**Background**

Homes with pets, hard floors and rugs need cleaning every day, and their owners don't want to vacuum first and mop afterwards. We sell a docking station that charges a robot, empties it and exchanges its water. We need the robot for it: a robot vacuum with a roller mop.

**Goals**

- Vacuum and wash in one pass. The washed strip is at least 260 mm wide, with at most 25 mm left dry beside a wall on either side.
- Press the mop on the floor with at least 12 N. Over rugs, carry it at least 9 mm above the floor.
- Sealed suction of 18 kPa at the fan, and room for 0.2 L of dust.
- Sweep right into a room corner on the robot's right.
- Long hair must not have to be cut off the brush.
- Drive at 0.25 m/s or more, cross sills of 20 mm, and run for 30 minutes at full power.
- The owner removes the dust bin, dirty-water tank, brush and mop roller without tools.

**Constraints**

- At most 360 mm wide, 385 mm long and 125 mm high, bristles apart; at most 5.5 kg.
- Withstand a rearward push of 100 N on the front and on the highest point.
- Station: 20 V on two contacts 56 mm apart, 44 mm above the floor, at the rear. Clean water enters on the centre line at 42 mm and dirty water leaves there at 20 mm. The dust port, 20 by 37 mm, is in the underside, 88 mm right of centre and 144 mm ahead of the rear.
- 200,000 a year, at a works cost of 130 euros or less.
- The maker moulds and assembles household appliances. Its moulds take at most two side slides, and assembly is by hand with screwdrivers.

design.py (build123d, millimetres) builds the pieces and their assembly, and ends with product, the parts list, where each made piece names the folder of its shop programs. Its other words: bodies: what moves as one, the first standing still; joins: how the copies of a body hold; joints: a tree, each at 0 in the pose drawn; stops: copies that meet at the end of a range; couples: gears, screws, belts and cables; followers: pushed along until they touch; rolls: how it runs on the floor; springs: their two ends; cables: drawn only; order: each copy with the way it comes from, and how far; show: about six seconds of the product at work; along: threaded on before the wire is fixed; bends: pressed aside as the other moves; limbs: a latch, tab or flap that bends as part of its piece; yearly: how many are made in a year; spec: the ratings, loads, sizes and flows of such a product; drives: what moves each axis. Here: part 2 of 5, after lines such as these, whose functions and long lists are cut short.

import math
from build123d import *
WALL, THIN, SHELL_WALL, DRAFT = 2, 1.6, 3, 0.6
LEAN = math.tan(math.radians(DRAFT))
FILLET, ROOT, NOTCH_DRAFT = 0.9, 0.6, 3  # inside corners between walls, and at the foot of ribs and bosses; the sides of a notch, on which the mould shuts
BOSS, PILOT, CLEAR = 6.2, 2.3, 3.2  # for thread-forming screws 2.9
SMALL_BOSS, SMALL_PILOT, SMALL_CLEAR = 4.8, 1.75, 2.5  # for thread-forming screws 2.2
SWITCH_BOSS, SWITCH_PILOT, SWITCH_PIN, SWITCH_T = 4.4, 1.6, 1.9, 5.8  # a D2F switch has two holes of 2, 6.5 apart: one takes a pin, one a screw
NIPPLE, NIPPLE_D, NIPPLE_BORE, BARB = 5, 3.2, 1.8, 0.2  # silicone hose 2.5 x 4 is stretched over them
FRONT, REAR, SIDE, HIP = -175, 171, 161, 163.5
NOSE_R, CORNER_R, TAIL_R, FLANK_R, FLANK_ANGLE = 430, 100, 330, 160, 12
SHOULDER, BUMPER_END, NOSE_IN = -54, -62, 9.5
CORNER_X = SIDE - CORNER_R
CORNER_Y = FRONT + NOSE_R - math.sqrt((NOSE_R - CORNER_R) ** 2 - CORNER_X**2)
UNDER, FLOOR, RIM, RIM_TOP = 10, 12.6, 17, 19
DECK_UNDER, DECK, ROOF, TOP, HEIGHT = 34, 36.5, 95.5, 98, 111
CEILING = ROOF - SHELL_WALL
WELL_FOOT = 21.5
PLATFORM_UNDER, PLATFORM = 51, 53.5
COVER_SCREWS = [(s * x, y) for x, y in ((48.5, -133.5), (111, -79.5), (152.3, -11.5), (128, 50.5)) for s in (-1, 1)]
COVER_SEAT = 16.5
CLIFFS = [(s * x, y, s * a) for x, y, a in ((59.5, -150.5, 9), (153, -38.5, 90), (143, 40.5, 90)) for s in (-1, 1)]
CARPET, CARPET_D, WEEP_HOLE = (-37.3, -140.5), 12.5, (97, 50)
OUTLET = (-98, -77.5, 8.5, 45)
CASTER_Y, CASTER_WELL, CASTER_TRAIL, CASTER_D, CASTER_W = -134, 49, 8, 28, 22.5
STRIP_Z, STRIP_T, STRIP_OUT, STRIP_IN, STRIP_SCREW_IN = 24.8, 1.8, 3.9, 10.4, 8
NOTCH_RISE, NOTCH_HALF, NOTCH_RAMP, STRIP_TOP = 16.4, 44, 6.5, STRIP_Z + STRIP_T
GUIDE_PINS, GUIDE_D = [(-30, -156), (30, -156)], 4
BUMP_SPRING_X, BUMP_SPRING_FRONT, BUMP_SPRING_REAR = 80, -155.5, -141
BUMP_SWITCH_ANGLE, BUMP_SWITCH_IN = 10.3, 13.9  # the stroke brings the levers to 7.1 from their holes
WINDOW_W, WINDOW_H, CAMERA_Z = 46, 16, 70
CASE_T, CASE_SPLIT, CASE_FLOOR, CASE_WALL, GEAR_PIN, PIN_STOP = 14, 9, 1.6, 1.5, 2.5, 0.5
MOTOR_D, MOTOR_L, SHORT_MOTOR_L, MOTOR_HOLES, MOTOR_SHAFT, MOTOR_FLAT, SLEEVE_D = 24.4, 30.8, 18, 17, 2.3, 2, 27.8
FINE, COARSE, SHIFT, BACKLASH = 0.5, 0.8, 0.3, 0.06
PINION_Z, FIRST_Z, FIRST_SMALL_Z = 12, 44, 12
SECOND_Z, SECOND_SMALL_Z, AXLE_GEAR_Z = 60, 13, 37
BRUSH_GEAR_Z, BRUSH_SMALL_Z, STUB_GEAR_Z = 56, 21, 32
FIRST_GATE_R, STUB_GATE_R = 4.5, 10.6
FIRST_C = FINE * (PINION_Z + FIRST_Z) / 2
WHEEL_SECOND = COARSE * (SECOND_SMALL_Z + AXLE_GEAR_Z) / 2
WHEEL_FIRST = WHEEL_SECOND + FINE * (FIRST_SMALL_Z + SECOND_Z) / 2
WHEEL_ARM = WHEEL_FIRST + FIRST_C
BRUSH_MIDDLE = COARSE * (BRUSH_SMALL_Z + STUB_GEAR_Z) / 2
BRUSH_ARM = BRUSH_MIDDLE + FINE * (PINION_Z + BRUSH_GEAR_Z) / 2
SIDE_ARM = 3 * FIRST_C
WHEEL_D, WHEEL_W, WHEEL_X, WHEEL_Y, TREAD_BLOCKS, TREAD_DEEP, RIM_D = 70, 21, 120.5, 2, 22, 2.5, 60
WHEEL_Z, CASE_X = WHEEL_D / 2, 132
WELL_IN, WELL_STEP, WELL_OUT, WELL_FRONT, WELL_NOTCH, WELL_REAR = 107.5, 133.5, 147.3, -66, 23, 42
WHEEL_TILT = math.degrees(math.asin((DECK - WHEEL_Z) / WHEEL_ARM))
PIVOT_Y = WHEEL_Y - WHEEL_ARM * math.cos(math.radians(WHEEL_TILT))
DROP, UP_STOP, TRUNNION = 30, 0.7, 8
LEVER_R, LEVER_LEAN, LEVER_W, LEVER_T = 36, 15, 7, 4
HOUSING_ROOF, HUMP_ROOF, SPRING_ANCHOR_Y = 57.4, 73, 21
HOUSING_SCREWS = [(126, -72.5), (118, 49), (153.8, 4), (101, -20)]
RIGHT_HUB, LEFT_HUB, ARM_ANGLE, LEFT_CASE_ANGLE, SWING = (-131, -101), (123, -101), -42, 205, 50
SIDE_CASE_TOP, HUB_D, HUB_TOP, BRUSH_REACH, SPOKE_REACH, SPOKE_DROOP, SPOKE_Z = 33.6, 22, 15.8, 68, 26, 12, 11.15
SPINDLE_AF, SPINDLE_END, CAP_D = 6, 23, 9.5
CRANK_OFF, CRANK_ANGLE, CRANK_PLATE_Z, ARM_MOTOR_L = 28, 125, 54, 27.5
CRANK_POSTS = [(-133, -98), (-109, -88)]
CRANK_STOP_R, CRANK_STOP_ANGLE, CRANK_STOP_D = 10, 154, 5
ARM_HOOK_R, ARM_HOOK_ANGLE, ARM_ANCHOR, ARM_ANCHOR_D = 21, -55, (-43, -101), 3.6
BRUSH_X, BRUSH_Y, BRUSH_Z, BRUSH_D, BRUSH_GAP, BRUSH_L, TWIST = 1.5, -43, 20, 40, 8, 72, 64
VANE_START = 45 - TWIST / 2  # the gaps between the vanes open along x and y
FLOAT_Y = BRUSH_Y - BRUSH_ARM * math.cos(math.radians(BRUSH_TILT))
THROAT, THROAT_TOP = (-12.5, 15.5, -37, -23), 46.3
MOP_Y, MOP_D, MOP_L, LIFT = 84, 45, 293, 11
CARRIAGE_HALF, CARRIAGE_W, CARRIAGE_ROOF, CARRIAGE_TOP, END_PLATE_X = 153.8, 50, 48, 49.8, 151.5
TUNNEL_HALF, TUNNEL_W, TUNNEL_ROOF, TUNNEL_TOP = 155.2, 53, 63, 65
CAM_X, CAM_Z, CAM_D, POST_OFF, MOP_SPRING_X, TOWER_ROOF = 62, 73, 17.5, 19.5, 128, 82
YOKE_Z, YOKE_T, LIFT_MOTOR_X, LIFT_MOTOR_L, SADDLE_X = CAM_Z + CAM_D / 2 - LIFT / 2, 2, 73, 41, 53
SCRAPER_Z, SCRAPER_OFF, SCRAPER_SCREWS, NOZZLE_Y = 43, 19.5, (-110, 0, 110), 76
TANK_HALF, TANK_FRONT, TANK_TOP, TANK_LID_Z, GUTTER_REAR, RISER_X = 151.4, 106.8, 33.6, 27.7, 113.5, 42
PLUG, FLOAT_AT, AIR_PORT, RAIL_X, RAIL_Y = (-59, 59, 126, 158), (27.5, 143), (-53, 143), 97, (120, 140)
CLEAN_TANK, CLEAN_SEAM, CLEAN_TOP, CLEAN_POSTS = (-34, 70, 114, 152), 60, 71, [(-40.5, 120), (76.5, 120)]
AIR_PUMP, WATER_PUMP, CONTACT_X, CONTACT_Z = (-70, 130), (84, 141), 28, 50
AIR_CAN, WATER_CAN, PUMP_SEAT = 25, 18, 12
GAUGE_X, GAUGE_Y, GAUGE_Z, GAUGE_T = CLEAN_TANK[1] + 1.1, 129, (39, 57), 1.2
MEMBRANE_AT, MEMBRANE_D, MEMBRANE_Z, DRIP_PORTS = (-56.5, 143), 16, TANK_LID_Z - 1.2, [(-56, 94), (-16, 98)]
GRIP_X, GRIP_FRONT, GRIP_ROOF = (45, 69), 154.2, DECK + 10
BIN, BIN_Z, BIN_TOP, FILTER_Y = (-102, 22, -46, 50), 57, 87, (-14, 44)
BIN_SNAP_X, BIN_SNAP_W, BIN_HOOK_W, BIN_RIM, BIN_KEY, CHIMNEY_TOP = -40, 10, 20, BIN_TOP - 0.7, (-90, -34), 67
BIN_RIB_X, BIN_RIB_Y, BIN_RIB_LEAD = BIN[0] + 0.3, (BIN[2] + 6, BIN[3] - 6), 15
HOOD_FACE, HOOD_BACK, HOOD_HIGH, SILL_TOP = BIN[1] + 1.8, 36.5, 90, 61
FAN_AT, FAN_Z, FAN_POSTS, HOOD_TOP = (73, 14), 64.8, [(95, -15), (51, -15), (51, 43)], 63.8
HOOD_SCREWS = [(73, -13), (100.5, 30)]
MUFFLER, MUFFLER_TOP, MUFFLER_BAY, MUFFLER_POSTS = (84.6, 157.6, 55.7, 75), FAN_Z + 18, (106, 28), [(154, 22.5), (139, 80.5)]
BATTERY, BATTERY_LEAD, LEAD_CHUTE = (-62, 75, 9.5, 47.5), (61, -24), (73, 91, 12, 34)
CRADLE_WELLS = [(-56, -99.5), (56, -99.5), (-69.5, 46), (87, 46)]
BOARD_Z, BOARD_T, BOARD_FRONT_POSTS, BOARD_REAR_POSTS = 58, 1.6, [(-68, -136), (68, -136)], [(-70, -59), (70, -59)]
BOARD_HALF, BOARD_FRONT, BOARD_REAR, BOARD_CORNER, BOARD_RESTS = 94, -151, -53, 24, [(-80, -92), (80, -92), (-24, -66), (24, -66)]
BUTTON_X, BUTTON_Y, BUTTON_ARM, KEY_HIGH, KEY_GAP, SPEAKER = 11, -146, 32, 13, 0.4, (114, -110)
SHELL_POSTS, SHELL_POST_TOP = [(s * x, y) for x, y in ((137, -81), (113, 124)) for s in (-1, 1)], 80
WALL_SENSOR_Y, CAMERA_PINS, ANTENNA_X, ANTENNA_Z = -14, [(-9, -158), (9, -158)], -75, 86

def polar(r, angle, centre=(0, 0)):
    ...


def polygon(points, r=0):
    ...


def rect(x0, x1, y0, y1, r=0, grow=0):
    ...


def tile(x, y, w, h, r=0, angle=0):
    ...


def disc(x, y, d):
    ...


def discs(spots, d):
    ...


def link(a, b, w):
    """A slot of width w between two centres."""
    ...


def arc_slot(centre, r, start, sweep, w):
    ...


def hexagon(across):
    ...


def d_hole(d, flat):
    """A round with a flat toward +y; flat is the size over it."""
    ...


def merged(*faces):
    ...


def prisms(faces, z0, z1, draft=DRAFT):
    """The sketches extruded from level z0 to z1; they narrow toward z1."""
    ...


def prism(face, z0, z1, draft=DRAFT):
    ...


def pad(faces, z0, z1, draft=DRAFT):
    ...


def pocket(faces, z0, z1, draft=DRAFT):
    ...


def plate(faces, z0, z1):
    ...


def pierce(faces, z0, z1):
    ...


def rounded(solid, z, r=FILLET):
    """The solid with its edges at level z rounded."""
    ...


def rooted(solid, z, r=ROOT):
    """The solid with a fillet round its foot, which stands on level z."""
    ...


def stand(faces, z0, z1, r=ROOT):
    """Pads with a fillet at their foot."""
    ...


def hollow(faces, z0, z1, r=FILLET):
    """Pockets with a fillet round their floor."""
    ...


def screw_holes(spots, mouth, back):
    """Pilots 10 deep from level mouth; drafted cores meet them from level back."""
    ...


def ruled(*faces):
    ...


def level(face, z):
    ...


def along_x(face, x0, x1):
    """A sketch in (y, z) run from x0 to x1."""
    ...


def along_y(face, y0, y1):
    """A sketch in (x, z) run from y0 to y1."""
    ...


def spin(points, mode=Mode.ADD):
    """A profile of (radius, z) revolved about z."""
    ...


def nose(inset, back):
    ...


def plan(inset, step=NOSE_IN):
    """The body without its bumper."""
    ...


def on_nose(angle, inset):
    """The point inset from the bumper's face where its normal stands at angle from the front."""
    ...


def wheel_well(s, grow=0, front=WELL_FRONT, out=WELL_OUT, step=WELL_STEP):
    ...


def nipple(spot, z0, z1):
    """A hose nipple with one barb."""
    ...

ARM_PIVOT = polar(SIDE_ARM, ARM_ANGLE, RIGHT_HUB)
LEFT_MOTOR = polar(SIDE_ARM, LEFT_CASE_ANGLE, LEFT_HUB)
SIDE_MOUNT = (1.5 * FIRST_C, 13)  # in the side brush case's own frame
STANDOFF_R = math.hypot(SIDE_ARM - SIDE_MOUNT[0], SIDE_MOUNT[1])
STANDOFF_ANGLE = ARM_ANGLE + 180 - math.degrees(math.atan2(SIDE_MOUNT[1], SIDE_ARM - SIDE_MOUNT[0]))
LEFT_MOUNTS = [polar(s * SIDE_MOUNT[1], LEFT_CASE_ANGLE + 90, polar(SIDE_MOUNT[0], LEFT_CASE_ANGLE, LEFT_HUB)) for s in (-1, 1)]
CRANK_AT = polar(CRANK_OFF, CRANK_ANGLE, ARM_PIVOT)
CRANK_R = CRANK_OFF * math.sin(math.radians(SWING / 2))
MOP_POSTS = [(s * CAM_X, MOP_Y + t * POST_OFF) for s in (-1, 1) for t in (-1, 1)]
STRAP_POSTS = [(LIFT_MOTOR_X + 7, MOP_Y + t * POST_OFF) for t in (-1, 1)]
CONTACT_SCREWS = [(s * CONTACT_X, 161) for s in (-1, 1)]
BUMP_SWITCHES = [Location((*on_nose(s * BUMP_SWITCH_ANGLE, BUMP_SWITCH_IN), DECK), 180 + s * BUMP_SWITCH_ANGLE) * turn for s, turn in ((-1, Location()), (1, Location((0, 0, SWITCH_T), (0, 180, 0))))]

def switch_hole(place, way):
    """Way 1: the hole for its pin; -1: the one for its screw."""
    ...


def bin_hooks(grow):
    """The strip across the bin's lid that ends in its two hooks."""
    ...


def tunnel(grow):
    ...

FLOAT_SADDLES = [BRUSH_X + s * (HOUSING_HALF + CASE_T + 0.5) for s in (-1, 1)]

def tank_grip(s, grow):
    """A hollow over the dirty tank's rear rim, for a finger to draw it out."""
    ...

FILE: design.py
def make_chassis():
    with BuildPart() as chassis:
        extrude(level(plan(0), DECK_UNDER), DECK - DECK_UNDER)
        # skirts and wells under the deck
        skirt = ruled(level(plan(0.2), RIM), level(plan(0), DECK_UNDER)).cut(rounded(ruled(level(plan(1.8), RIM - 1), level(plan(WALL), DECK_UNDER)), DECK_UNDER))
        add(skirt & Compound(prisms([rect(s * 151.8, s * 170, SHOULDER - 1, 125) for s in (-1, 1)], DECK_UNDER, RIM - 1)))
        apron = rooted(prism(nose(15, WELL_FRONT - 1), DECK_UNDER, STRIP_TOP + 0.5), DECK_UNDER).cut(rounded(prism(nose(16.3, 0), STRIP_TOP, DECK_UNDER), DECK_UNDER, ROOT))
        add(apron.cut(*prisms([rect(-170, -BUMP_SPRING_X + 4, -170, -84), tile(BUMP_SPRING_X, -152, 8, 12)], 22, DECK_UNDER)))
        stand([wheel_well(s, 1.9) for s in (-1, 1)], DECK_UNDER, WELL_FOOT, FILLET)
        stand(disc(0, CASTER_Y, CASTER_WELL + 3.4), DECK_UNDER + 0.05, WELL_FOOT, FILLET)
        stand([rect(*OUTLET, 3, 2), rect(*BATTERY, 2, 2.3), rect(*LEAD_CHUTE, 2, 1.7)], DECK_UNDER, FLOOR + 0.3, FILLET)
        stand(rect(-SIDE - 0.6, SIDE + 0.6, MOP_Y - TUNNEL_W / 2 - 1.9, MOP_Y - TUNNEL_W / 2 + 1), DECK_UNDER, RIM_TOP + 0.3)
        pad([rect(x, x + s * 2.6, FLOAT_Y - 8, FLOAT_Y + 8) for x, s in zip(FLOAT_SADDLES, (-1, 1))], DECK_UNDER, DECK - 7.5)
        ribs = [rect(-92, 95, -95.5, -93.8), rect(-76, 66, -112, -110.5), *(rect(s * 24, s * 66, -126, -124.5) for s in (-1, 1))]
        ribs += [rect(x - 0.75, x + 0.75, -125 if abs(x) > 20 else -111, -94) for x in (-65.25, -48, -32, -16, 0, 16, 32, 48, 65.25)]
        ribs += [rect(BATTERY[1] + 1.5, WELL_IN - 1, y, y + 1.5) for y in (8, 22, 38)] + [rect(OUTLET[1] + 1, BATTERY[0] - 1.5, y, y + 1.5) for y in (14, 26, 38)]
        stand(ribs, DECK_UNDER, RIM_TOP + 0.3)
        hanging = [(s * x, y) for x, y in HOUSING_SCREWS for s in (-1, 1)] + CRADLE_WELLS
        stand(discs(hanging, BOSS), DECK_UNDER, DECK - 9)
        stand(discs(COVER_SCREWS, BOSS), DECK_UNDER, COVER_SEAT + THIN)
        pad([tile(math.copysign(149.5, x), y, 2, 3) for x, y in COVER_SCREWS[4:6]], DECK_UNDER, WELL_FOOT + 0.5)
        pad(discs(GUIDE_PINS, 6.2) + [tile(x, y + 0.4, 22, THIN) for x, y in GUIDE_PINS], DECK_UNDER, STRIP_TOP + 0.2)  # hold the bumper down
        pad([tile(x, y + 5.5, THIN, 7) for x, y in GUIDE_PINS], DECK_UNDER, STRIP_TOP + 0.6)  # gussets take the knock
        plate(discs(GUIDE_PINS, GUIDE_D), STRIP_Z - 1.2, STRIP_TOP + 0.2)
        pocket(discs(GUIDE_PINS, 3), DECK, STRIP_Z + 3.5)
        for s in (-1, 1):  # seats of the bumper's springs
            seat = prism(tile(s * BUMP_SPRING_X, BUMP_SPRING_REAR - 1.7, 8.4, 6.6), DECK_UNDER, WELL_FOOT)
            add(seat.cut(prism(tile(s * BUMP_SPRING_X, BUMP_SPRING_REAR - 4, 5.5, 8), RIM_TOP, DECK_UNDER + 1)))
            pad(tile(s * BUMP_SPRING_X, BUMP_SPRING_REAR - 2, 1.3, 5), DECK_UNDER, STRIP_Z + STRIP_T / 2 + 2.7)
        # the mop's tunnel, with the lift's guides
        vault = rounded(prism(tunnel(1.8), DECK, TUNNEL_TOP), TUNNEL_TOP, FILLET + 1.8)
        inboard = prism(plan(SHELL_WALL + 0.4), DECK, DECK + 2, 0)  # fillets on the deck end at the top shell's foot
        add([vault, rooted(vault, DECK, FILLET) & inboard])
        stand(discs(MOP_POSTS, 10.2), TUNNEL_TOP, YOKE_Z - 0.5)
        stand(discs([(s * MOP_SPRING_X, MOP_Y) for s in (-1, 1)], 13.4), TUNNEL_TOP, TOWER_ROOF + WALL)
        pad([tile(s * SADDLE_X, MOP_Y, 2.6, 12) for s in (-1, 1)], TUNNEL_TOP, CAM_Z + 2.8)
        stand(discs(STRAP_POSTS, SMALL_BOSS + 0.3), TUNNEL_TOP, CAM_Z + 8)
        stand(discs(MUFFLER_POSTS[1:], BOSS), TUNNEL_TOP, MUFFLER_TOP - THIN)
        pad([tile(LIFT_MOTOR_X + 6, MOP_Y + t * 8.9, 10, 1.5) for t in (-1, 1)] + [tile(LIFT_MOTOR_X + x, MOP_Y, 1.5, 12) for x in (-0.9, LIFT_MOTOR_L + 0.95)], TUNNEL_TOP, TUNNEL_TOP + 3)
        pad(tile(-CAM_X - 10.6, MOP_Y, THIN, 6), TUNNEL_TOP, CAM_Z)  # keeps the far cam on its shaft
        hollow(tunnel(0.2), RIM_TOP, TUNNEL_ROOF)
        guide_foot = CARRIAGE_TOP + LIFT + 0.5
        pad(discs(MOP_POSTS, 10.2), TUNNEL_ROOF, guide_foot)
        pocket(discs(MOP_POSTS, 7.5), guide_foot, YOKE_Z)
        add([nipple(spot, TUNNEL_TOP, TUNNEL_TOP + NIPPLE) for spot in DRIP_PORTS])  # the air pump and the clean tank's overflow end over the mop
        pocket(discs([(s * MOP_SPRING_X, MOP_Y) for s in (-1, 1)], 9.8), TUNNEL_ROOF, TOWER_ROOF)
        pierce([tile(s * CAM_X, MOP_Y, 8, 24.2, 1) for s in (-1, 1)] + [disc(0, NOZZLE_Y, 8), tile(MOP_LEAD_X - 1, MOP_Y, 7, 7, 2)], TUNNEL_ROOF, TUNNEL_TOP)
        pierce(discs(STRAP_POSTS, SMALL_PILOT) + discs(DRIP_PORTS, NIPPLE_BORE), TUNNEL_ROOF, TOP)
        screw_holes(MUFFLER_POSTS[1:], MUFFLER_TOP - THIN, TUNNEL_ROOF)
        add(along_x(link((MOP_Y, CAM_Z), (MOP_Y, TOP), 4.2), -SADDLE_X - 2, SADDLE_X + 2), mode=Mode.SUBTRACT)
        # posts and sockets on the deck
        stand(discs(SHELL_POSTS, 10.8), DECK, SHELL_POST_TOP, FILLET)
        posts = [(BOARD_FRONT_POSTS, BOARD_Z), (CLEAN_POSTS, CLEAN_SEAM - THIN), (CRANK_POSTS, CRANK_PLATE_Z), (CONTACT_SCREWS, CONTACT_Z), (MUFFLER_POSTS[:1], MUFFLER_TOP - THIN)]
        for spots, z in posts:
            stand(discs(spots, BOSS + 0.2), DECK, z)
            screw_holes(spots, z, DECK_UNDER)
        screw_holes(COVER_SCREWS, COVER_SEAT + THIN, DECK)
        pierce(discs(hanging, PILOT), UNDER, DECK)
        stand(disc(0, CASTER_Y, 8), DECK, DECK + 8.5, FILLET)
        add(nipple(AIR_PORT, DECK, DECK + 8.5))
        pad(disc(*AIR_PORT, 16), DECK_UNDER, DECK_UNDER - 1, 74)  # the tank's plug rides up on this at the end of its way in
        for grip in prisms([tank_grip(s, THIN) for s in (-1, 1)], DECK, GRIP_ROOF + THIN, NOTCH_DRAFT):
            add([grip & prism(plan(0), DECK, ROOF), rooted(grip, DECK, FILLET) & inboard])
        add([rounded(prism(tank_grip(s, 0), DECK_UNDER, GRIP_ROOF, NOTCH_DRAFT), GRIP_ROOF) for s in (-1, 1)], mode=Mode.SUBTRACT)
        pad(tile(0, BUTTON_Y, 8, 2.4), DECK, BOARD_Z)  # bears the board under the buttons
        webs = [rect(s * 108, s * 141, 122, 123.6) for s in (-1, 1)] + [tile(x, (111 + y) / 2, THIN, y - 111) for x, y in ((-126, 133), (-88, 152), (104.5, 144), (126, 133))]
        stand(webs, DECK, DECK + 11)
        pad(rect(GAUGE_X, GAUGE_X + 1.8, GAUGE_Y - 4.5, GAUGE_Y + 4.5), DECK, GAUGE_Z[1] - 2)  # holds the water gauge to the clean tank's wall
        stand(disc(*ARM_ANCHOR, ARM_ANCHOR_D), DECK, ARM_SPRING_Z + 3)
        pad(disc(*polar(CRANK_STOP_R, CRANK_STOP_ANGLE, CRANK_AT), CRANK_STOP_D + 0.2), DECK, CRANK_Z + 2.5)
        pocket(disc(*polar(CRANK_STOP_R, CRANK_STOP_ANGLE, CRANK_AT), 2.6), DECK_UNDER, CRANK_Z - 2)
        pad(discs(LEFT_MOUNTS, 5.4), DECK_UNDER, SIDE_CASE_TOP)
        plate(discs([switch_hole(place, 1) for place in BUMP_SWITCHES], SWITCH_PIN), DECK, DECK + 4)
        pad(discs([switch_hole(place, -1) for place in BUMP_SWITCHES], SWITCH_BOSS), DECK_UNDER, DECK - 5)
        pierce(discs([switch_hole(place, -1) for place in BUMP_SWITCHES], SWITCH_PILOT), DECK - 5, DECK)
        pumps = ((AIR_PUMP, AIR_CAN), (WATER_PUMP, WATER_CAN))
        stand([disc(*at, d + 6.8) for at, d in pumps], DECK, DECK + PUMP_SEAT)
        hollow([disc(*at, d + 3.6) for at, d in pumps], DECK + PUMP_SEAT, DECK, ROOT)
        pad([tile(s * 7, REAR - 10, 1.6, 12) for s in (-1, 1)] + [tile(s * CONTACT_X, REAR - 5.2, 1.6, 4.6) for s in (-1, 1)], DECK, DECK + 10)
        pad([tile(-SIDE + 5.5, WALL_SENSOR_Y + t * 9.9, 6, 1.6) for t in (-1, 1)], DECK, DECK + 9)
        pad(discs(CAMERA_PINS, 4.2) + [tile(0, CAMERA_PINS[0][1], 18, 1.8)], DECK, CAMERA_Z - 6)  # the camera's stand
        plate(discs(CAMERA_PINS, 2.04), CAMERA_Z - 6, CAMERA_Z - 3)
        plate([tile(*on_nose(a, NOSE_IN + 3), 12, 1.4, 0, a) for a in (-6, 6, 55)], DECK, DECK + 3)  # locate the top shell
        plate([tile(*on_nose(a, 8.4), 8, 3, 0, a) for a in (-BUMP_SWITCH_ANGLE, 0, BUMP_SWITCH_ANGLE)], DECK_UNDER, DECK)  # back the bumper at the end of its stroke
        # windows
        pocket(discs(SHELL_POSTS, 7.4), DECK_UNDER, SHELL_POST_TOP - WALL)
        pierce(discs(SHELL_POSTS, CLEAR), DECK, TOP)
        pocket([wheel_well(s, 0.15) for s in (-1, 1)], WELL_FOOT, DECK + 1)
        hollow(disc(0, CASTER_Y, CASTER_WELL), RIM_TOP, DECK_UNDER)
        pocket([rect(*OUTLET, 3, 0.25), rect(*BATTERY, 2, 0.55), rect(*LEAD_CHUTE, 2)], UNDER, DECK + 1)
        pierce([tile(x, y, 19.3, 7.3, 0.6, a) for x, y, a in CLIFFS[:2]], DECK_UNDER - 1, DECK_UNDER)  # the front cliff sensors sit flat
        pierce(rect(*FLOAT_SADDLES, -93.5, 5, 2), DECK_UNDER - 1, DECK)
        pierce([rect(s * 90, s * (WELL_IN - 1.9), PIVOT_Y - 13.5, PIVOT_Y + 13.5) for s in (-1, 1)], DECK_UNDER - 1, DECK)
        seats = [(PIVOT_Y, SLEEVE_D - 0.2, s * 100, s * (WELL_IN + 1)) for s in (-1, 1)] + [(PIVOT_Y, TRUNNION + 0.3, s * (WELL_OUT - 1), s * 150.3) for s in (-1, 1)]
        seats += [(FLOAT_Y, TRUNNION + 0.3, x - s, x + s * 4) for x, s in zip(FLOAT_SADDLES, (-1, 1))]
        add([along_x(disc(y, DECK, d), x0, x1) for y, d, x0, x1 in seats], mode=Mode.SUBTRACT)
        arm_slot = arc_slot(ARM_PIVOT, STANDOFF_R, STANDOFF_ANGLE, SWING, SMALL_BOSS + 0.3)  # its ends are the arm's hard stops
        ramps = [tile(*on_nose(a, 9), 22, 11.4, 0, a) for a in (-19.5, -70.5)]
        ramps.append(tile(*on_nose(-45, 20), 2 * NOTCH_HALF - 8, 40, 0, -45).cut(nose(STRIP_IN + 0.5, 0)).face())  # the bumper strip's way
        pierce([*discs([ARM_PIVOT, LEFT_MOTOR], SLEEVE_D + 0.3), arm_slot, *ramps, *discs(LEFT_MOUNTS, SMALL_CLEAR), disc(*CARPET, 8.2), *(tile(x, y, 10.2, 4.7, 0, a) for x, y, a in CLIFFS)], SIDE_CASE_TOP, DECK)
        edge = CORNER_R - STRIP_IN - 0.5
        bevel = polygon([(edge - 2, DECK_UNDER), (edge + 0.5, DECK_UNDER), (edge + 0.5, DECK_UNDER + 1.5)])
        add(Location((-CORNER_X, CORNER_Y), 202) * Solid.revolve(Plane.XZ * bevel, 46, Axis.Z), mode=Mode.SUBTRACT)  # leads the returning arm under the deck
        pocket(disc(0, CASTER_Y, 4.35), DECK_UNDER, DECK + 8.5)
        pierce(disc(*AIR_PORT, NIPPLE_BORE), DECK_UNDER - 1, DECK + 8.5)
        # rails and catch of the dirty-water tank
        for s in (-1, 1):
            plate(rect(s * (RAIL_X + 4.3), s * (RAIL_X + 6.3), *RAIL_Y), TANK_LID_Z + 2.6, DECK_UNDER)
            ledge = [(RAIL_Y[0], 2.6), (RAIL_Y[1], 2.6), (RAIL_Y[1], 3.1), (RAIL_Y[1] - 4, 4.2), (RAIL_Y[0], 4.2)]
            add(along_x(polygon([(y, TANK_LID_Z + z) for y, z in ledge]), s * (RAIL_X + 2), s * (RAIL_X + 4.3)))
            pierce(polygon([(s * (RAIL_X + x), RAIL_Y[1] + y) for x, y in ((2, -4), (2, 0), (3.5, 0))]), TANK_LID_Z, DECK_UNDER)
            pierce(rect(s * (RAIL_X + 1.5), s * (RAIL_X + 4.3), RAIL_Y[0] - 0.5, RAIL_Y[1] + 0.5), DECK_UNDER, DECK)
        pierce(rect(-18, 8, 114, 124).cut(rect(-19, 6.5, 115.5, 122.5)).face(), DECK_UNDER, DECK)
        add(along_x(polygon([(118, DECK_UNDER), (118.6, DECK_UNDER - 1), (119.6, DECK_UNDER - 1), (122, DECK_UNDER)]), 0, 6))
    return chassis.part


def duct_mouth(grow):
    return prism(rect(HOOD_FACE - 3, HOOD_FACE + 6, *FILTER_Y, 0, grow), PLATFORM, HOOD_HIGH - 4, NOTCH_DRAFT)


def make_cradle():
    sides = FLOAT_SADDLES[0], FLOAT_SADDLES[1]
    box = (*sides, -93.7, 53)
    outline = merged(rect(*box, 2, 1.9), rect(BIN[0] - 3, -BIN[0] + 3, BIN[2] - 3, 55.2, 2), *discs(CRADLE_WELLS[:2], 10.6))
    with BuildPart() as cradle:
        extrude(level(outline, PLATFORM_UNDER), PLATFORM - PLATFORM_UNDER)
        walls = rooted(prism(rect(*box, 2, 1.9), PLATFORM_UNDER, DECK), PLATFORM_UNDER, FILLET).cut(rounded(prism(rect(*box, 2, 0.1), DECK - 0.1, PLATFORM_UNDER), PLATFORM_UNDER))
        add(walls.cut(*prisms([rect(-110, 110, 4, 60), *(rect(s * 85, s * 110, PIVOT_Y - 14.5, PIVOT_Y + 14.5) for s in (-1, 1)), tile(0, -94, 50, 8), tile(*FAN_POSTS[0], 8, 5)], DECK - 1, PLATFORM_UNDER + 1)))
        stand([rect(*OUTLET, 3, 2), rect(sides[0] - 1.5, LEAD_CHUTE[1] - 10, 5, 7.5), rect(LEAD_CHUTE[1], sides[1] + 1.5, 5, 7.5)], PLATFORM_UNDER, DECK)
        stand(discs(CRADLE_WELLS, 10.2), PLATFORM_UNDER, DECK)
        well = rooted(prism(rect(*BIN, 4, 2.7), PLATFORM, CEILING - 0.2), PLATFORM, FILLET).cut(rounded(prism(rect(*BIN, 4, 0.9), CEILING - 0.1, PLATFORM), PLATFORM))
        add(well.cut(prism(rect(BIN[1] - 2, BIN[1] + 6, FILTER_Y[0] - 8, 60), TOP, PLATFORM - 1), prism(bin_hooks(1.2), TOP, BIN_TOP - 6)))
        add(prism(rect(*box, 0, 30).cut(outline).face(), DECK, TOP, 0), mode=Mode.SUBTRACT)  # the fillets end at the platform's edge
        back, run_out = BIN[0] - 1.5, (CEILING - PLATFORM) * math.tan(math.radians(BIN_RIB_LEAD))
        lead_in = along_y(polygon([(back, PLATFORM), (back + run_out, PLATFORM), (back, CEILING)]), *BIN[2:])
        add([prism(rect(back, BIN_RIB_X, y - WALL / 2, y + WALL / 2), PLATFORM, CEILING - 1) & lead_in for y in BIN_RIB_Y])  # ribs that hold the bin against the duct's seal
        stand(discs(FAN_POSTS, BOSS), PLATFORM, FAN_Z + 3)
        stand(discs(BOARD_REAR_POSTS, BOSS), PLATFORM, BOARD_Z)
        pad([tile(x, y, 6, 2.4) for x, y in BOARD_RESTS], PLATFORM, BOARD_Z)
        stand(discs(HOOD_SCREWS, BOSS), PLATFORM_UNDER, PLATFORM - 8)
        pad(discs(BOARD_REAR_POSTS, BOSS), PLATFORM_UNDER, PLATFORM_UNDER - 1.5)
        add(prism(rect(HOOD_FACE, HOOD_FACE + THIN, *FILTER_Y), PLATFORM, SILL_TOP) & duct_mouth(-0.1))  # closes the foot of the duct, and backs its seal
        screw_holes(FAN_POSTS, FAN_Z + 3, PLATFORM_UNDER)
        pierce(discs(BOARD_REAR_POSTS + HOOD_SCREWS, PILOT), DECK, TOP)
        pocket(discs(CRADLE_WELLS, 7), PLATFORM, DECK + WALL)
        pierce(discs(CRADLE_WELLS, CLEAR), DECK, DECK + WALL)
        pocket(rect(*OUTLET, 3, 0.1), DECK, PLATFORM)
        pad(rect(*THROAT, 2, 7), PLATFORM, PLATFORM + FLAP_T)  # carries a seal of the bin
        add(ruled(*(level(rect(*THROAT, 2, grow), z) for grow, z in ((8.4, PLATFORM_UNDER), (4.5, PLATFORM - 0.6), (4.4, PLATFORM + FLAP_T)))), mode=Mode.SUBTRACT)  # the throat rises into this
        pad(disc(*BIN_KEY, 5), PLATFORM, BIN_Z + 9)  # the bin only seats one way round
        pocket(disc(*BIN_KEY, 2.6), PLATFORM_UNDER, BIN_Z + 1)
        pierce([tile(*BATTERY_LEAD, 18, 11, 3), *(tile(x - s * 8, -67, 15.4, 11, 1) for x, s in zip(sides, (-1, 1)))], PLATFORM_UNDER, PLATFORM)
        add([along_x(disc(FLOAT_Y, DECK, TRUNNION + 0.3), x - 3, x + 3) for x in sides], mode=Mode.SUBTRACT)
    return cradle.part


# ================================================================ gears and their cases
# A case's frame: the output axis is z, the motor's axis stands on +x, and the motor seats on z = 0 from below.
def gear(teeth, module, shift):
    """Involute teeth of 20 degrees. A wheel (shifted in) has a tooth toward +x, a pinion a gap toward -x."""
    pressure, pitch = math.radians(20), module * teeth / 2
    base, tip, root = pitch * math.cos(pressure), pitch + module * (1 + shift), pitch - module * (1.25 - shift)
    involute = lambda a: math.tan(a) - a
    half = lambda r: math.degrees((math.pi / 2 + 2 * shift * math.tan(pressure) - BACKLASH / module) / teeth + involute(pressure) - involute(math.acos(min(base / r, 1))))
    low, step, edges = max(base, root), 360 / teeth, []
    for k in range(teeth):
        a = k * step + (180 + step / 2) * (shift > 0)
        flanks = [[polar(r, a + s * half(r)) for r in (low, 0.6 * low + 0.4 * tip, tip)] for s in (-1, 1)]
        feet = [polar(root, a + s * half(low)) for s in (-1, 1)]
        edges += [Edge.make_three_point_arc(*flanks[0]), Edge.make_line(flanks[0][2], flanks[1][2]), Edge.make_three_point_arc(*flanks[1][::-1]), Edge.make_line(feet[1], polar(root, a + step - half(low)))]
        if base > root:
            edges += [Edge.make_line(feet[0], flanks[0][0]), Edge.make_line(flanks[1][0], feet[1])]
    return Face(Wire.combine(edges)[0])


PINION_W, PINION_PLAY, PINION_LEAD, SHAFT_CHAMFER = 4, 0.03, 0.2, 0.3
PINION_BORE, PINION_FLAT = MOTOR_SHAFT + PINION_PLAY, MOTOR_FLAT + PINION_PLAY
CLIP_NECK, CLIP_GROOVE = 3.2, 0.65  # groove for a clip DIN 6799 3.2


def make_pinion():
    with BuildPart() as pinion:
        extrude(gear(PINION_Z, FINE, SHIFT), PINION_W)
        pierce(d_hole(PINION_BORE, PINION_FLAT), 0, PINION_W)
        mouth = PINION_BORE / 2 + PINION_LEAD
        spin([(0, PINION_W - mouth), (mouth, PINION_W), (0, PINION_W)], Mode.SUBTRACT)
    return pinion.part


def make_first_gear():
    with BuildPart() as wheel:
        extrude(gear(FIRST_Z, FINE, -SHIFT), 3)
        extrude(level(gear(FIRST_SMALL_Z, FINE, SHIFT), 3), 4)
        pierce(disc(0, 0, GEAR_PIN + 0.1), 0, 7)
    return wheel.part


def make_second_gear():
    with BuildPart() as wheel:
        extrude(gear(SECOND_SMALL_Z, COARSE, SHIFT), 6.4)
        extrude(level(gear(SECOND_Z, FINE, -SHIFT), 6.4), 3.4)
        spin([(3, 8.6), (12.6, 8.6), (12.6, 10), (3, 10)], Mode.SUBTRACT)
        pierce(disc(0, 0, GEAR_PIN + 0.1), 0, 10)
    return wheel.part


def make_axle_gear():
    with BuildPart() as wheel:
        extrude(gear(AXLE_GEAR_Z, COARSE, -SHIFT), 6)
        spin([(4.4, 0), (11.6, 0), (11.6, 2), (4.4, 2)], Mode.SUBTRACT)
        spin([(4.4, 4), (11.6, 4), (11.6, 6), (4.4, 6)], Mode.SUBTRACT)
        plate(disc(0, 0, 6.8), -0.6, 0)  # bears on the inner ring
        pierce(axle_seat(), -0.6, 6)
    return wheel.part


def make_brush_gear():
    with BuildPart() as wheel:
        extrude(gear(BRUSH_GEAR_Z, FINE, -SHIFT), 2.8)
        extrude(level(gear(BRUSH_SMALL_Z, COARSE, SHIFT), 2.8), 4.4)
        pad(disc(0, 0, 5.4), 7.2, 9.8)
        spin([(2.9, 2), (6, 2), (6.1, 7.2), (2.8, 7.2)], Mode.SUBTRACT)
        pierce(disc(0, 0, GEAR_PIN + 0.1), 0, 10)
    return wheel.part


def make_stub_gear():
    with BuildPart() as wheel:
        extrude(level(gear(STUB_GEAR_Z, COARSE, -SHIFT), 0.6), 3.6)
        spin([(4, 2.6), (9.6, 2.6), (9.6, 4.2), (4, 4.2)], Mode.SUBTRACT)
        plate(disc(0, 0, 6.2), 0.1, 4.6)  # bears on the inner rings
        pad(disc(STUB_GATE_R, 0, 1.8), 4.2, 4.6)  # takes the gate, clear of the bearings
        pierce(d_hole(3.95, 3.47), 0, 4.6)
    return wheel.part


def make_spindle_gear():
    with BuildPart() as wheel:
        extrude(level(gear(FIRST_Z, FINE, -SHIFT), 8.6), 3.6)
        pad(disc(0, 0, 4.3), 8.6, 0.2)
        pad(disc(0, 0, 7.6), 12.2, 17.8)
        pad(hexagon(SPINDLE_AF), 17.8, SPINDLE_END)
        pierce(disc(0, 0, SMALL_PILOT), 12.6, SPINDLE_END)
        pocket(disc(0, 0, 2), 0, 11)
    return wheel.part


def tip_room(teeth, module):
    return module * (teeth / 2 + 1 - SHIFT) + 0.55


MOTOR_ROOM = 12.7
WHEEL_CASE = dict(lobes=[(0, tip_room(AXLE_GEAR_Z, COARSE)), (WHEEL_SECOND, tip_room(SECOND_Z, FINE)), (WHEEL_FIRST, tip_room(FIRST_Z, FINE)), (WHEEL_ARM, MOTOR_ROOM)], ears=[(x, s * y) for x, y in ((10, 16.6), (44.5, 14.2)) for s in (-1, 1)])
SIDE_CASE = dict(lobes=[(k * FIRST_C, tip_room(FIRST_Z, FINE)) for k in range(3)] + [(SIDE_ARM, MOTOR_ROOM)], ears=[(x, s * y) for x, y in ((7, 13.6), (34.5, 14.2)) for s in (-1, 1)])
BRUSH_CASE = dict(lobes=[(0, tip_room(STUB_GEAR_Z, COARSE)), (BRUSH_MIDDLE, tip_room(BRUSH_GEAR_Z, FINE)), (BRUSH_ARM, MOTOR_ROOM)], ears=[(-17.2, 0), (31.6, -15), (31.6, 15)])
EAR_SEAT = CASE_SPLIT + 2.6


def case_half(lobes, ears, cover):
    """The tub on the motor's side, or its cover."""
    floor, inside = (CASE_T, CASE_T - CASE_FLOOR) if cover else (0, CASE_FLOOR)
    pad([disc(x, 0, 2 * (r + CASE_WALL)) for x, r in lobes] + discs(ears, 6.6), CASE_SPLIT, floor)
    hollow([disc(x, 0, 2 * r) for x, r in lobes], CASE_SPLIT, inside)
    if cover:
        pierce(discs(ears, 4.6), EAR_SEAT, CASE_T)
        pierce(discs(ears, SMALL_CLEAR), CASE_SPLIT, CASE_T)
    else:
        pierce(discs(ears, SMALL_PILOT), 1.2, CASE_SPLIT)
        pierce([disc(lobes[-1][0], 0, 6.5), *(disc(lobes[-1][0], s * MOTOR_HOLES / 2, 3.2) for s in (-1, 1))], 0, CASE_FLOOR)


def pin_seats(reaches, cover):
    """Bosses that reach to the gears' faces, and the holes of their pins, whose shoulders shut them in."""
    for x, z in reaches:
        pad(disc(x, 0, 4.6), CASE_T - 1 if cover else 1, z)
        pierce(disc(x, 0, GEAR_PIN + (0.05 if cover else -0.025)), PIN_STOP, CASE_T - PIN_STOP + 0.05)
        pierce(disc(x, 0, 1.4), 0, CASE_T)


def motor_sleeve(x, length):
    pad(disc(x, 0, SLEEVE_D), 0, -length)
    hollow(disc(x, 0, MOTOR_D + 0.2 + 2 * length * LEAN), -length, 0, ROOT)


def trunnion(x):
    plate(disc(x, 0, 11), CASE_T, CASE_T + 0.3)
    plate(disc(x, 0, TRUNNION), CASE_T, CASE_T + 3.2)
    pocket(disc(x, 0, 4.4), CASE_T + 3.2, CASE_T)


def make_wheel_case():
    with BuildPart() as case:
        case_half(**WHEEL_CASE, cover=False)
        pin_seats([(WHEEL_SECOND, 1.85), (WHEEL_FIRST, 4.65)], False)
        motor_sleeve(WHEEL_ARM, CASE_X - WELL_IN + 3.5)
        pad(tile(WHEEL_ARM - 14.3, 0, 2.6, 1.6), 0, WELL_IN + 0.5 - CASE_X)  # keeps the arm off the well's wall
        stand(disc(0, 0, 15.2), 0, -13.5, FILLET)
        pierce(disc(0, 0, 10.96), -3.6, CASE_FLOOR)  # seats of two bearings 685
        pierce(disc(0, 0, 10.96), -13.5, -8.5)
        pocket(disc(0, 0, 9.5), -13.5, 0)
    return case.part


def make_right_wheel_cover():
    lean = 90 - LEVER_LEAN - WHEEL_TILT
    with BuildPart() as cover:
        pad(link(polar(10, lean, (WHEEL_ARM, 0)), polar(LEVER_R + 1, lean, (WHEEL_ARM, 0)), LEVER_W), CASE_SPLIT, CASE_SPLIT + LEVER_T)
        case_half(**WHEEL_CASE, cover=True)
        pin_seats([(WHEEL_SECOND, 11.95), (WHEEL_FIRST, 11.95)], True)
        pierce(disc(*polar(LEVER_R, lean, (WHEEL_ARM, 0)), 2.6), CASE_SPLIT, CASE_T)  # the spring's eye
        plate(disc(WHEEL_ARM, 0, 12), CASE_T, CASE_T + 1)
        trunnion(WHEEL_ARM)
    return cover.part


def make_left_wheel_cover():
    return mirror(make_right_wheel_cover(), Plane.XZ)


def make_side_case():
    mounts = [(SIDE_MOUNT[0], s * SIDE_MOUNT[1]) for s in (-1, 1)]
    with BuildPart() as case:
        pad(discs(mounts, 5.4), CASE_SPLIT, 0)
        case_half(**SIDE_CASE, cover=False)
        pin_seats([(FIRST_C, 5.05), (2 * FIRST_C, 1.7)], False)
        groove = polygon([(FIRST_GATE_R + r, CASE_FLOOR - deep) for r, deep in ((-1.5, 0), (-1, 0.35), (1, 0.35), (1.5, 0))])
        revolve(Pos(2 * FIRST_C, 0) * Plane.XZ.location * groove, Axis((2 * FIRST_C, 0, 0), (0, 0, 1)), mode=Mode.SUBTRACT)  # clears the stub of the lowest gear's gate
        motor_sleeve(SIDE_ARM, 6.5)
        pierce([disc(0, 0, 4.45), *discs(mounts, SMALL_PILOT)], -1, CASE_SPLIT)
    return case.part


def make_side_cover():
    with BuildPart() as cover:
        case_half(**SIDE_CASE, cover=True)
        pin_seats([(FIRST_C, 12.3), (2 * FIRST_C, 8.95)], True)
        plate(disc(0, 0, 26.4).cut(disc(0, 0, 23.8)).face(), CASE_T, CASE_T + 2.6)  # keeps hair off the spindle
        pad(disc(0, 0, 10.6), CASE_T, SIDE_CASE_TOP - HUB_TOP - 0.15)  # takes the hub's thrust
        pierce(disc(0, 0, 7.8), CASE_SPLIT, SIDE_CASE_TOP)
    return cover.part


def make_brush_case():
    with BuildPart() as case:
        case_half(**BRUSH_CASE, cover=False)
        pin_seats([(BRUSH_MIDDLE, 1.85)], False)
        pad(disc(0, 0, 12.2), 1, 4.6)
        plate(disc(0, 0, 12.2), -THIN, 0)
        pierce(disc(0, 0, 8.96), 0.6, 5)  # seat of a bearing 684
        pierce(disc(0, 0, 7.2), -THIN, 1)
    return case.part


def make_brush_cover():
    with BuildPart() as cover:
        case_half(**BRUSH_CASE, cover=True)
        pin_seats([(BRUSH_MIDDLE, 11.95)], True)
        pad(disc(0, 0, 12.2), CASE_T - 1, 9.3)
        plate(disc(0, 0, 12.2), CASE_T, CASE_T + 0.4)
        pierce(disc(0, 0, 8.96), 9, 13.2)  # seat of a bearing 684
        pierce(disc(0, 0, 7), 13.2, 13.4)
        trunnion(BRUSH_ARM)
    return cover.part


# ================================================================ drive wheels
AXLE_D, AXLE_L, AXLE_ACROSS, AXLE_FLATS, AXLE_GROOVE, AXLE_IN = 5, 29.8, 3.6, (6.5, 8.4), 28.05, 20
AXLE_THREAD, AXLE_PITCH, AXLE_TAPPED, AXLE_DRILLED = 2, 0.4, 5, 6.8
WHEEL_INSET = CASE_X - WHEEL_X + WHEEL_W / 2


def axle_seat():
    """Tight on the axle's two flats."""
    return disc(0, 0, AXLE_D - 0.03).intersect(tile(0, 0, 2 * AXLE_D, AXLE_ACROSS - 0.03))[0]


def clip_groove(z, d):
    spin([(CLIP_NECK / 2, z), (d, z), (d, z + CLIP_GROOVE), (CLIP_NECK / 2, z + CLIP_GROOVE)], Mode.SUBTRACT)


def make_axle():
    with BuildPart() as axle:
        Cylinder(AXLE_D / 2, AXLE_L, align=(Align.CENTER, Align.CENTER, Align.MIN))
        chamfer(axle.edges().filter_by(GeomType.CIRCLE), SHAFT_CHAMFER)
        flats = [rect(-AXLE_D, AXLE_D, s * AXLE_ACROSS / 2, s * AXLE_D) for s in (-1, 1)]
        pierce(flats, 0, AXLE_FLATS[0])
        pierce(flats, AXLE_L - AXLE_FLATS[1], AXLE_L)
        clip_groove(AXLE_GROOVE, AXLE_D)
        r, core = AXLE_THREAD / 2, (AXLE_THREAD - AXLE_PITCH) / 2
        spin([(0, 0), (r + 0.15, 0), (r, 0.15), (r, AXLE_TAPPED), (core, AXLE_TAPPED), (core, AXLE_DRILLED - 0.3), (0, AXLE_DRILLED)], Mode.SUBTRACT)  # M2, for the wheel's screw
    return axle.part


def hub_envelope():
    return prism(disc(0, 0, RIM_D), WHEEL_W, 0)


def make_wheel_hub():
    with BuildPart() as hub:
        add(hub_envelope())
        pocket(disc(0, 0, RIM_D - 5.4), WHEEL_W, WALL)
        pad(disc(0, 0, 20), WALL, 16)  # laps over the bearing boss
        pad([tile(*polar(19, 60 * k), 19.4, 1.3, 0, 60 * k) for k in range(6)], WALL, 12)
        fillet([e for e in hub.edges() if abs(min(v.Z for v in e.vertices()) - WALL) < 0.001], ROOT)
        hollow(disc(0, 0, 16.8), 16, WALL)
        stand(disc(0, 0, 9.4), WALL, 8, FILLET)
        plate(disc(0, 0, 6.8), 8, 8.5)
        pierce(axle_seat(), WALL, 9)
        pierce(disc(0, 0, AXLE_THREAD + 0.2), 0, WALL)
    return hub.part

def make_tyre():
    r, pitch, row = WHEEL_D / 2, 360 / TREAD_BLOCKS, WHEEL_W / 2 - 0.4
    gaps = lambda turn: [Rot(0, 0, turn + k * pitch) * polygon([(r - TREAD_DEEP, -1.4), (r + 1, -2.3), (r + 1, 2.3), (r - TREAD_DEEP, 1.4)]) for k in range(TREAD_BLOCKS)]
    with BuildPart() as tyre:
        spin([(0, 0), (r - 1, 0), (r, 1), (r, WHEEL_W - 1), (r - 1, WHEEL_W), (0, WHEEL_W)])
        pierce(gaps(0), 0, row)
        pierce(gaps(pitch / 2), WHEEL_W - row, WHEEL_W)
        spin([(r - 0.8, row), (r + 1, row), (r + 1, WHEEL_W - row), (r - 0.8, WHEEL_W - row)], Mode.SUBTRACT)
        add(hub_envelope(), mode=Mode.SUBTRACT)
    return tyre.part


HOUSING_TOP, LEVER_X = HOUSING_ROOF + 1.8, CASE_X + CASE_SPLIT + LEVER_T / 2


def lever_edge(z, lean, way):
    """The y of the suspension lever's rear (way 1) or front edge at height z, when it leans back by that angle."""
    return PIVOT_Y + (z - DECK) * math.tan(math.radians(lean)) + way * LEVER_W / 2 / math.cos(math.radians(lean))


DROP_SWITCH = (LEVER_X - 4.8, lever_edge(HOUSING_TOP + 4.5, DROP - LEVER_LEAN, 1) + 7.1)
SPRING_EYE = polar(LEVER_R, 90 + LEVER_LEAN, (PIVOT_Y, DECK))


def make_left_wheel_housing():
    def hump(grow):
        return (along_x(disc(WHEEL_Y, DECK, 2 * (HUMP_ROOF - DECK + grow)), 100, 140) & prism(rect(WELL_IN - grow - 0.1, WELL_STEP + grow - 0.4, -60, 60), DECK, TOP)).solid()

    room = hump(0)
    with BuildPart() as housing:
        add([prism(wheel_well(1, 1.9), DECK, HOUSING_TOP), hump(1.8)])
        plate([link(spot, (min(max(spot[0], 111), 144), min(max(spot[1], -62), 38)), 7.6) for spot in HOUSING_SCREWS], DECK, DECK + WALL)
        hollow(wheel_well(1, 0.1), DECK, HOUSING_ROOF)
        add(room.fillet(FILLET, room.edges().filter_by(GeomType.ELLIPSE)), mode=Mode.SUBTRACT)
        pierce(discs(HOUSING_SCREWS, CLEAR), DECK, DECK + WALL)
        add([along_x(disc(PIVOT_Y, DECK, SLEEVE_D - 0.2), 100, WELL_IN + 1), along_x(disc(PIVOT_Y, DECK, TRUNNION + 0.3), WELL_OUT - 1, 151)], mode=Mode.SUBTRACT)
        pierce(rect(LEVER_X - 2.4, LEVER_X + 2.4, lever_edge(HOUSING_TOP, -LEVER_LEAN - UP_STOP, -1), lever_edge(HOUSING_TOP, DROP - LEVER_LEAN, 1)), HOUSING_ROOF - 0.1, HOUSING_TOP)  # its ends stop the arm
        plate(disc(*switch_hole(Location(DROP_SWITCH), 1), SWITCH_PIN), HOUSING_TOP, HOUSING_TOP + 4)
        pad(disc(*switch_hole(Location(DROP_SWITCH), -1), SWITCH_BOSS), HOUSING_ROOF, HOUSING_TOP - 4.8)
        pierce(disc(*switch_hole(Location(DROP_SWITCH), -1), SWITCH_PILOT), HOUSING_TOP - 4.8, HOUSING_TOP)
        pad(tile(LEVER_X, SPRING_ANCHOR_Y + 1.2, 7, 2.4), HOUSING_TOP, SPRING_EYE[1] + 4.5)
        pad([tile(LEVER_X + s * 2.7, SPRING_ANCHOR_Y - 3, 1.4, 8) for s in (-1, 1)], HOUSING_TOP, SPRING_EYE[1] - 4.5)
        pad([tile(x, WHEEL_Y, 1.5, 8) for x in (WELL_IN + 3, WELL_STEP - 3)], HUMP_ROOF + 0.5, HUMP_ROOF + 11)  # the harness lies between these
        pierce(tile(LEVER_X, SPRING_ANCHOR_Y + 1.2, 1.4, 4), SPRING_EYE[1] + 1.5, TOP)  # takes the spring's hook
    return housing.part


def make_right_wheel_housing():
    return mirror(make_left_wheel_housing(), Plane.YZ)


# ================================================================ caster
CASTER_Z, FORK_FOOT, FORK_ROOF, LIP_ROOT, CASTER_PIN_L = CASTER_D / 2, 10.5, 29, 17.5, 30
STEM_D, STEM_HEAD, STEM_L, STEM_GROOVE, STEM_NECK = 4, (7, 1.2), 18.5, (16.1, 16.75), 3.2
CASTER_BARB, ROLLER_BARB = 0.2, 0.1  # on the fork's springy lips, and on the tank's solid lugs


def snap_seat(y, z, d, half, barb):
    """An axle of diameter d snaps into it from below, past a barb on each side."""
    throat, mouth = d / 2 - barb, d / 2 + 0.4
    lead_in = polygon([(y + a, z + b) for a, b in ((-mouth, -4), (mouth, -4), (throat, -0.47 * d), (throat, 0), (-throat, 0), (-throat, -0.47 * d))])
    return along_x(merged(disc(y, z, d + 0.04), lead_in), -half, half)


def make_caster_fork():
    half = CASTER_W / 2 + 0.5
    with BuildPart() as fork:
        loft([level(disc(0, 5, 35), FORK_FOOT), level(disc(0, 0, 45), 24), level(disc(0, 0, 45.2), FORK_ROOF + THIN)], ruled=True)
        room = ruled(level(disc(0, 4.5, 32.6), FORK_FOOT + THIN), level(disc(0, 0, 41.6), 24.4), level(disc(0, 0, 42), 32))
        walls = [prism(rect(-half, half, CASTER_TRAIL - 15, 30, 2, THIN + 0.1), FORK_FOOT, 33), prism(rect(-30, 30, CASTER_TRAIL - 5, 30), FORK_FOOT, LIP_ROOT + 1.7)]  # round the wheel and its axle
        add(room.cut(*walls), mode=Mode.SUBTRACT)
        stand(disc(0, 0, 9), FORK_ROOF + THIN, DECK_UNDER - 0.05, FILLET)
        hollow(rect(-half - 0.2, half + 0.2, CASTER_TRAIL - 15.2, 30, 2), FORK_FOOT - 0.1, FORK_ROOF)
        pierce(disc(0, 0, STEM_D - 0.04), FORK_ROOF, DECK)
        add(snap_seat(CASTER_TRAIL, CASTER_Z, 3, CASTER_PIN_L / 2 + 0.1, CASTER_BARB), mode=Mode.SUBTRACT)
        for s in (-1, 1):  # slots free four springy lips, so that the wheel pulls out by hand
            slots = [rect(s * half, s * 14.6, CASTER_TRAIL + t * a, CASTER_TRAIL + t * b) for t in (-1, 1) for a, b in ((0.8, 1.5), (2.7, 3.4))]
            pierce(slots[::2], CASTER_Z, LIP_ROOT)
            pierce([*slots[1::2], rect(s * 14.5, s * 15.2, CASTER_TRAIL - 3.4, CASTER_TRAIL + 3.4)], FORK_FOOT, LIP_ROOT)
    return fork.part


def make_caster_wheel():
    r, half = CASTER_D / 2, CASTER_W / 2
    with BuildPart() as wheel:
        with BuildSketch(Plane.XZ):
            with BuildLine():
                Polyline((r - 1.6, half), (1.7, half), (1.57, 0), (1.7, -half), (r - 1.6, -half))
                ThreePointArc((r - 1.6, -half), (r, 0), (r - 1.6, half))
            make_face()
        revolve(axis=Axis.Z)
        for s in (-1, 1):
            spin([(3.4, s), (r - 3.3, s), (r - 3.1, s * half), (3.2, s * half)], Mode.SUBTRACT)
    return wheel.part


def make_caster_stem():
    r, (head, high) = STEM_D / 2, STEM_HEAD
    with BuildPart() as stem:
        spin([(0, -high), (head / 2, -high), (head / 2, 0), (r, 0), (r, STEM_GROOVE[0]), (STEM_NECK / 2, STEM_GROOVE[0]), (STEM_NECK / 2, STEM_GROOVE[1]), (r, STEM_GROOVE[1]), (r, STEM_L - 0.3), (r - 0.3, STEM_L), (0, STEM_L)])
    return stem.part


# ================================================================ side brushes
def spoke(k):
    """The frame of a brush arm: x runs outward and down along it."""
    return Rot(0, 0, 120 * k) * Pos(0, 0, SPOKE_Z) * Rot(0, SPOKE_DROOP, 0)


def tuft_root(end=SPOKE_REACH + 2):
    return prism(rect(SPOKE_REACH - 8, end, -1.6, 1.6), -0.8, 0.8, 0)


def make_tuft():
    """It is straight when free, and would reach 3.8 under the floor; it is drawn as the floor bends it."""
    root, half, droop = SPOKE_REACH + 2, 0.8, math.radians(SPOKE_DROOP)
    bent = BRUSH_REACH * math.tan(droop) + half - SPOKE_Z / math.cos(droop)
    low, high = ([(root + t * (BRUSH_REACH - root), z + t * t * bent) for t in (0, 0.5, 1)] for z in (-half, half))
    side = Face(Wire([Edge.make_three_point_arc(*low), Edge.make_line(low[2], high[2]), Edge.make_three_point_arc(*high[::-1]), Edge.make_line(high[0], low[0])]))
    with BuildPart() as tuft:
        strands = [polygon([(root, 0.45 * k - 0.2), (BRUSH_REACH - k % 2, 1.25 * k - 0.45), (BRUSH_REACH - k % 2, 1.25 * k + 0.45), (root, 0.45 * k + 0.2)]) for k in range(-3, 4)]
        plate(strands, -1, 6)
        add(along_y(side, -6, 6), mode=Mode.INTERSECT)
        add(tuft_root(root))
    return tuft.part


def make_side_hub(cored=True):
    r, seat = HUB_D / 2, SIDE_CASE_TOP - SPINDLE_END
    with BuildPart() as hub:
        with BuildSketch(Plane.XZ):
            with BuildLine():
                Polyline((r, 11), (r - 0.1, HUB_TOP), (0, HUB_TOP), (0, 6.2), (5.4, 6.2))
                RadiusArc((5.4, 6.2), (r, 11), -7)
            make_face()
        revolve(axis=Axis.Z)
        arm = prism(polygon([(7.5, -2.8), (SPOKE_REACH, -2.4), (SPOKE_REACH, 2.4), (7.5, 2.8)]), -1.6, 2.6, 0)
        arm = arm.cut(along_y(polygon([(7, 2.6), (SPOKE_REACH - 0.8, 1.6), (SPOKE_REACH + 1, -0.2), (SPOKE_REACH + 1, 3), (7, 3)]), -3, 3))
        add([(spoke(k) * arm).split(Plane.XY.offset(11), Keep.BOTTOM) for k in range(3)])
        spin([(5.4, 8.4), (7.6, 9), (9.2, 11.4), (9.3, HUB_TOP), (5.3, HUB_TOP)], Mode.SUBTRACT)
        pocket(hexagon(SPINDLE_AF + 0.1), HUB_TOP, seat)
        pierce(disc(0, 0, 6.6), 6, seat - THIN)
        pierce(disc(0, 0, SMALL_CLEAR), 6, seat)
        if cored:
            add([spoke(k) * tuft_root() for k in range(3)], mode=Mode.SUBTRACT)
    return hub.part


def make_hub_cap():
    """A soft plug, 0.4 larger than its hole."""
    with BuildPart() as cap:
        spin([(0, 0), (CAP_D / 2 - 0.4, 0), (CAP_D / 2, 0.4), (CAP_D / 2, 1.2), (3.5, 1.2), (3.5, 2.9), (3.2, 3.4), (2.25, 3.4), (2.25, 1.2), (0, 1.2)])
    return cap.part


FINGER_ANGLE, LEVER_TOP, CRANK_PIN, ARM_SPRING_Z = CRANK_ANGLE - SWING / 2, DECK + 2.3, 5, DECK + 6
CRANK_TURN, CRANK_SWEEP, CRANK_Z = FINGER_ANGLE - 90, 180 - SWING, DECK + 9.5


def make_arm_lever():
    standoff, hook = polar(STANDOFF_R, STANDOFF_ANGLE), polar(ARM_HOOK_R, ARM_HOOK_ANGLE)
    along = Rot(0, 0, FINGER_ANGLE)
    with BuildPart() as lever:
        plate([disc(0, 0, SLEEVE_D + 5), along * rect(12, 30, -5, 6.5, 2), link((0, 0), hook, 6)], DECK, LEVER_TOP)
        plate(disc(*standoff, SMALL_BOSS), SIDE_CASE_TOP, DECK)  # leaves the deck 0.4 of play
        pad(along * rect(14.8, 29, -CRANK_PIN / 2 - 1.9, -CRANK_PIN / 2), LEVER_TOP, CRANK_Z - 2)  # the crank pushes here
        pad(disc(*hook, 3), LEVER_TOP, ARM_SPRING_Z + 3)
        pierce([disc(0, 0, SLEEVE_D + 0.25), disc(*standoff, SMALL_CLEAR)], SIDE_CASE_TOP, LEVER_TOP)
    return lever.part


def make_arm_crank():
    """Two fingers meet a post at the ends of its sweep; the controller finds home where the encoder stops counting."""
    post, beside = CRANK_STOP_ANGLE - CRANK_TURN, math.degrees(math.asin((CRANK_STOP_D + 4) / 2 / CRANK_STOP_R))
    with BuildPart() as crank:
        plate([link((0, 0), (CRANK_R, 0), 6), *(link((0, 0), polar(CRANK_STOP_R, a), 4) for a in (post - beside, post + beside + CRANK_SWEEP))], 0, 2.5)
        pad(disc(CRANK_R, 0, CRANK_PIN), 0, -4.5)
        pad(disc(0, 0, 5.6), 2.5, 7)
        pierce(d_hole(2.97, 2.47), 0, 7)
        pocket(disc(CRANK_R, 0, 2.2), 2.5, -3)
    return crank.part


CRANK_PLATE_T, CRANK_PLATE = 1.5, [(-9, -7), (9, -7), (12.5, 24), (-24, 13)]
CRANK_PLATE_HOLES = [(0, 0, 4.2), (-4.5, 0, 1.8), (4.5, 0, 1.8)] + [(x - CRANK_AT[0], y - CRANK_AT[1], CLEAR) for x, y in CRANK_POSTS]


def make_crank_plate():
    with BuildPart() as bracket:
        extrude(polygon(CRANK_PLATE, 3), CRANK_PLATE_T)
        pierce([disc(*hole) for hole in CRANK_PLATE_HOLES], 0, CRANK_PLATE_T)
    return bracket.part


# ================================================================ main brush
# A brush half's frame: z runs from its driven end to its free tip, and x points at the floor.
CORE_R, CORE_TIP_R, SLEEVE_T, VANE_FROM, VANE_TO = 11.5, 9, 1.5, 5.2, 71
STUB_D, STUB_L, STUB_FLAT, STUB_FLATS, STUB_GROOVE, FELT_D, FELT_T = 3.98, 22.2, 3.5, (8.4, 6.6), 20.6, 16, 1
HUB_SNAPS, HUB_BOSS, HUB_LUG_R = (60, 180, 300), 5.15, 11.8  # the lugs end 0.7 short of the core, which leaves room for the gate's stub


def core_r(z):
    return CORE_R + (CORE_TIP_R - CORE_R) * z / BRUSH_L


def cone(grow, z0, z1):
    return Solid.make_cone(core_r(z0) + grow, core_r(z1) + grow, z1 - z0, Plane((0, 0, z0)))


def twisted(face, z0=VANE_FROM, z1=VANE_TO):
    rate = TWIST / (VANE_TO - VANE_FROM)
    start = Rot(0, 0, VANE_START + rate * (z0 - VANE_FROM)) * level(face, z0)
    return Solid.extrude_linear_with_rotation(start, (0, 0, z0), (0, 0, z1 - z0), rate * (z1 - z0))


def make_brush_core():
    with BuildPart() as core:
        spin([(CORE_R - 1.8, 0), (15, 0), (15, 2.5), (core_r(2.5), 2.5), (CORE_TIP_R, BRUSH_L), (0, BRUSH_L), (0, BRUSH_L - 2), (core_r(BRUSH_L - 2) - 1.8, BRUSH_L - 2)])
        pierce([tile(*polar(10.5, 120 * k), 4, 3.2, 0, 120 * k) for k in range(3)], 0, 1.5)  # take the hub's lugs
        bead = along_y(polygon([(9.9, 2.2), (9.6, 2.2), (9.2, 3.6), (9.2, 4.1), (9.55, 4.55), (9.9, 4.55)]), -1.5, 1.5)
        add([Rot(0, 0, a) * bead for a in HUB_SNAPS])  # snap into the hub
    return core.part


def make_left_brush_sleeve():
    with BuildPart() as sleeve:
        add(cone(SLEEVE_T, 2.5, VANE_TO + 0.3))
        add([Rot(0, 0, 90 * k) * twisted(polygon([(8, -1.1), (BRUSH_D / 2, -0.5), (BRUSH_D / 2, 0.5), (8, 1.1)])) for k in range(4)])
        add(cone(0, 2, BRUSH_L), mode=Mode.SUBTRACT)
    return sleeve.part


def make_right_brush_sleeve():
    return mirror(make_left_brush_sleeve(), Plane.XZ)


def make_left_bristle_base():
    with BuildPart() as base:
        add(twisted(Rot(0, 0, 45) * rect(9, 16, -2, 2)) & cone(SLEEVE_T + 2, 0, BRUSH_L))
        add(cone(SLEEVE_T, 0, BRUSH_L), mode=Mode.SUBTRACT)
    return base.part


def make_left_bristles():
    with BuildPart() as row:
        add(twisted(Rot(0, 0, 45) * polygon([(10, -0.9), (BRUSH_D / 2 - 0.05, -1.4), (BRUSH_D / 2 - 0.05, 1.4), (10, 0.9)])))
        add(cone(SLEEVE_T + 2, 0, BRUSH_L), mode=Mode.SUBTRACT)
        add([prism(disc(0, 0, 50).cut(disc(0, 0, 2 * core_r(z) + 9)).face(), z, z + 0.9, 0) for z in range(9, 70, 4)], mode=Mode.SUBTRACT)  # between the tufts
    return row.part
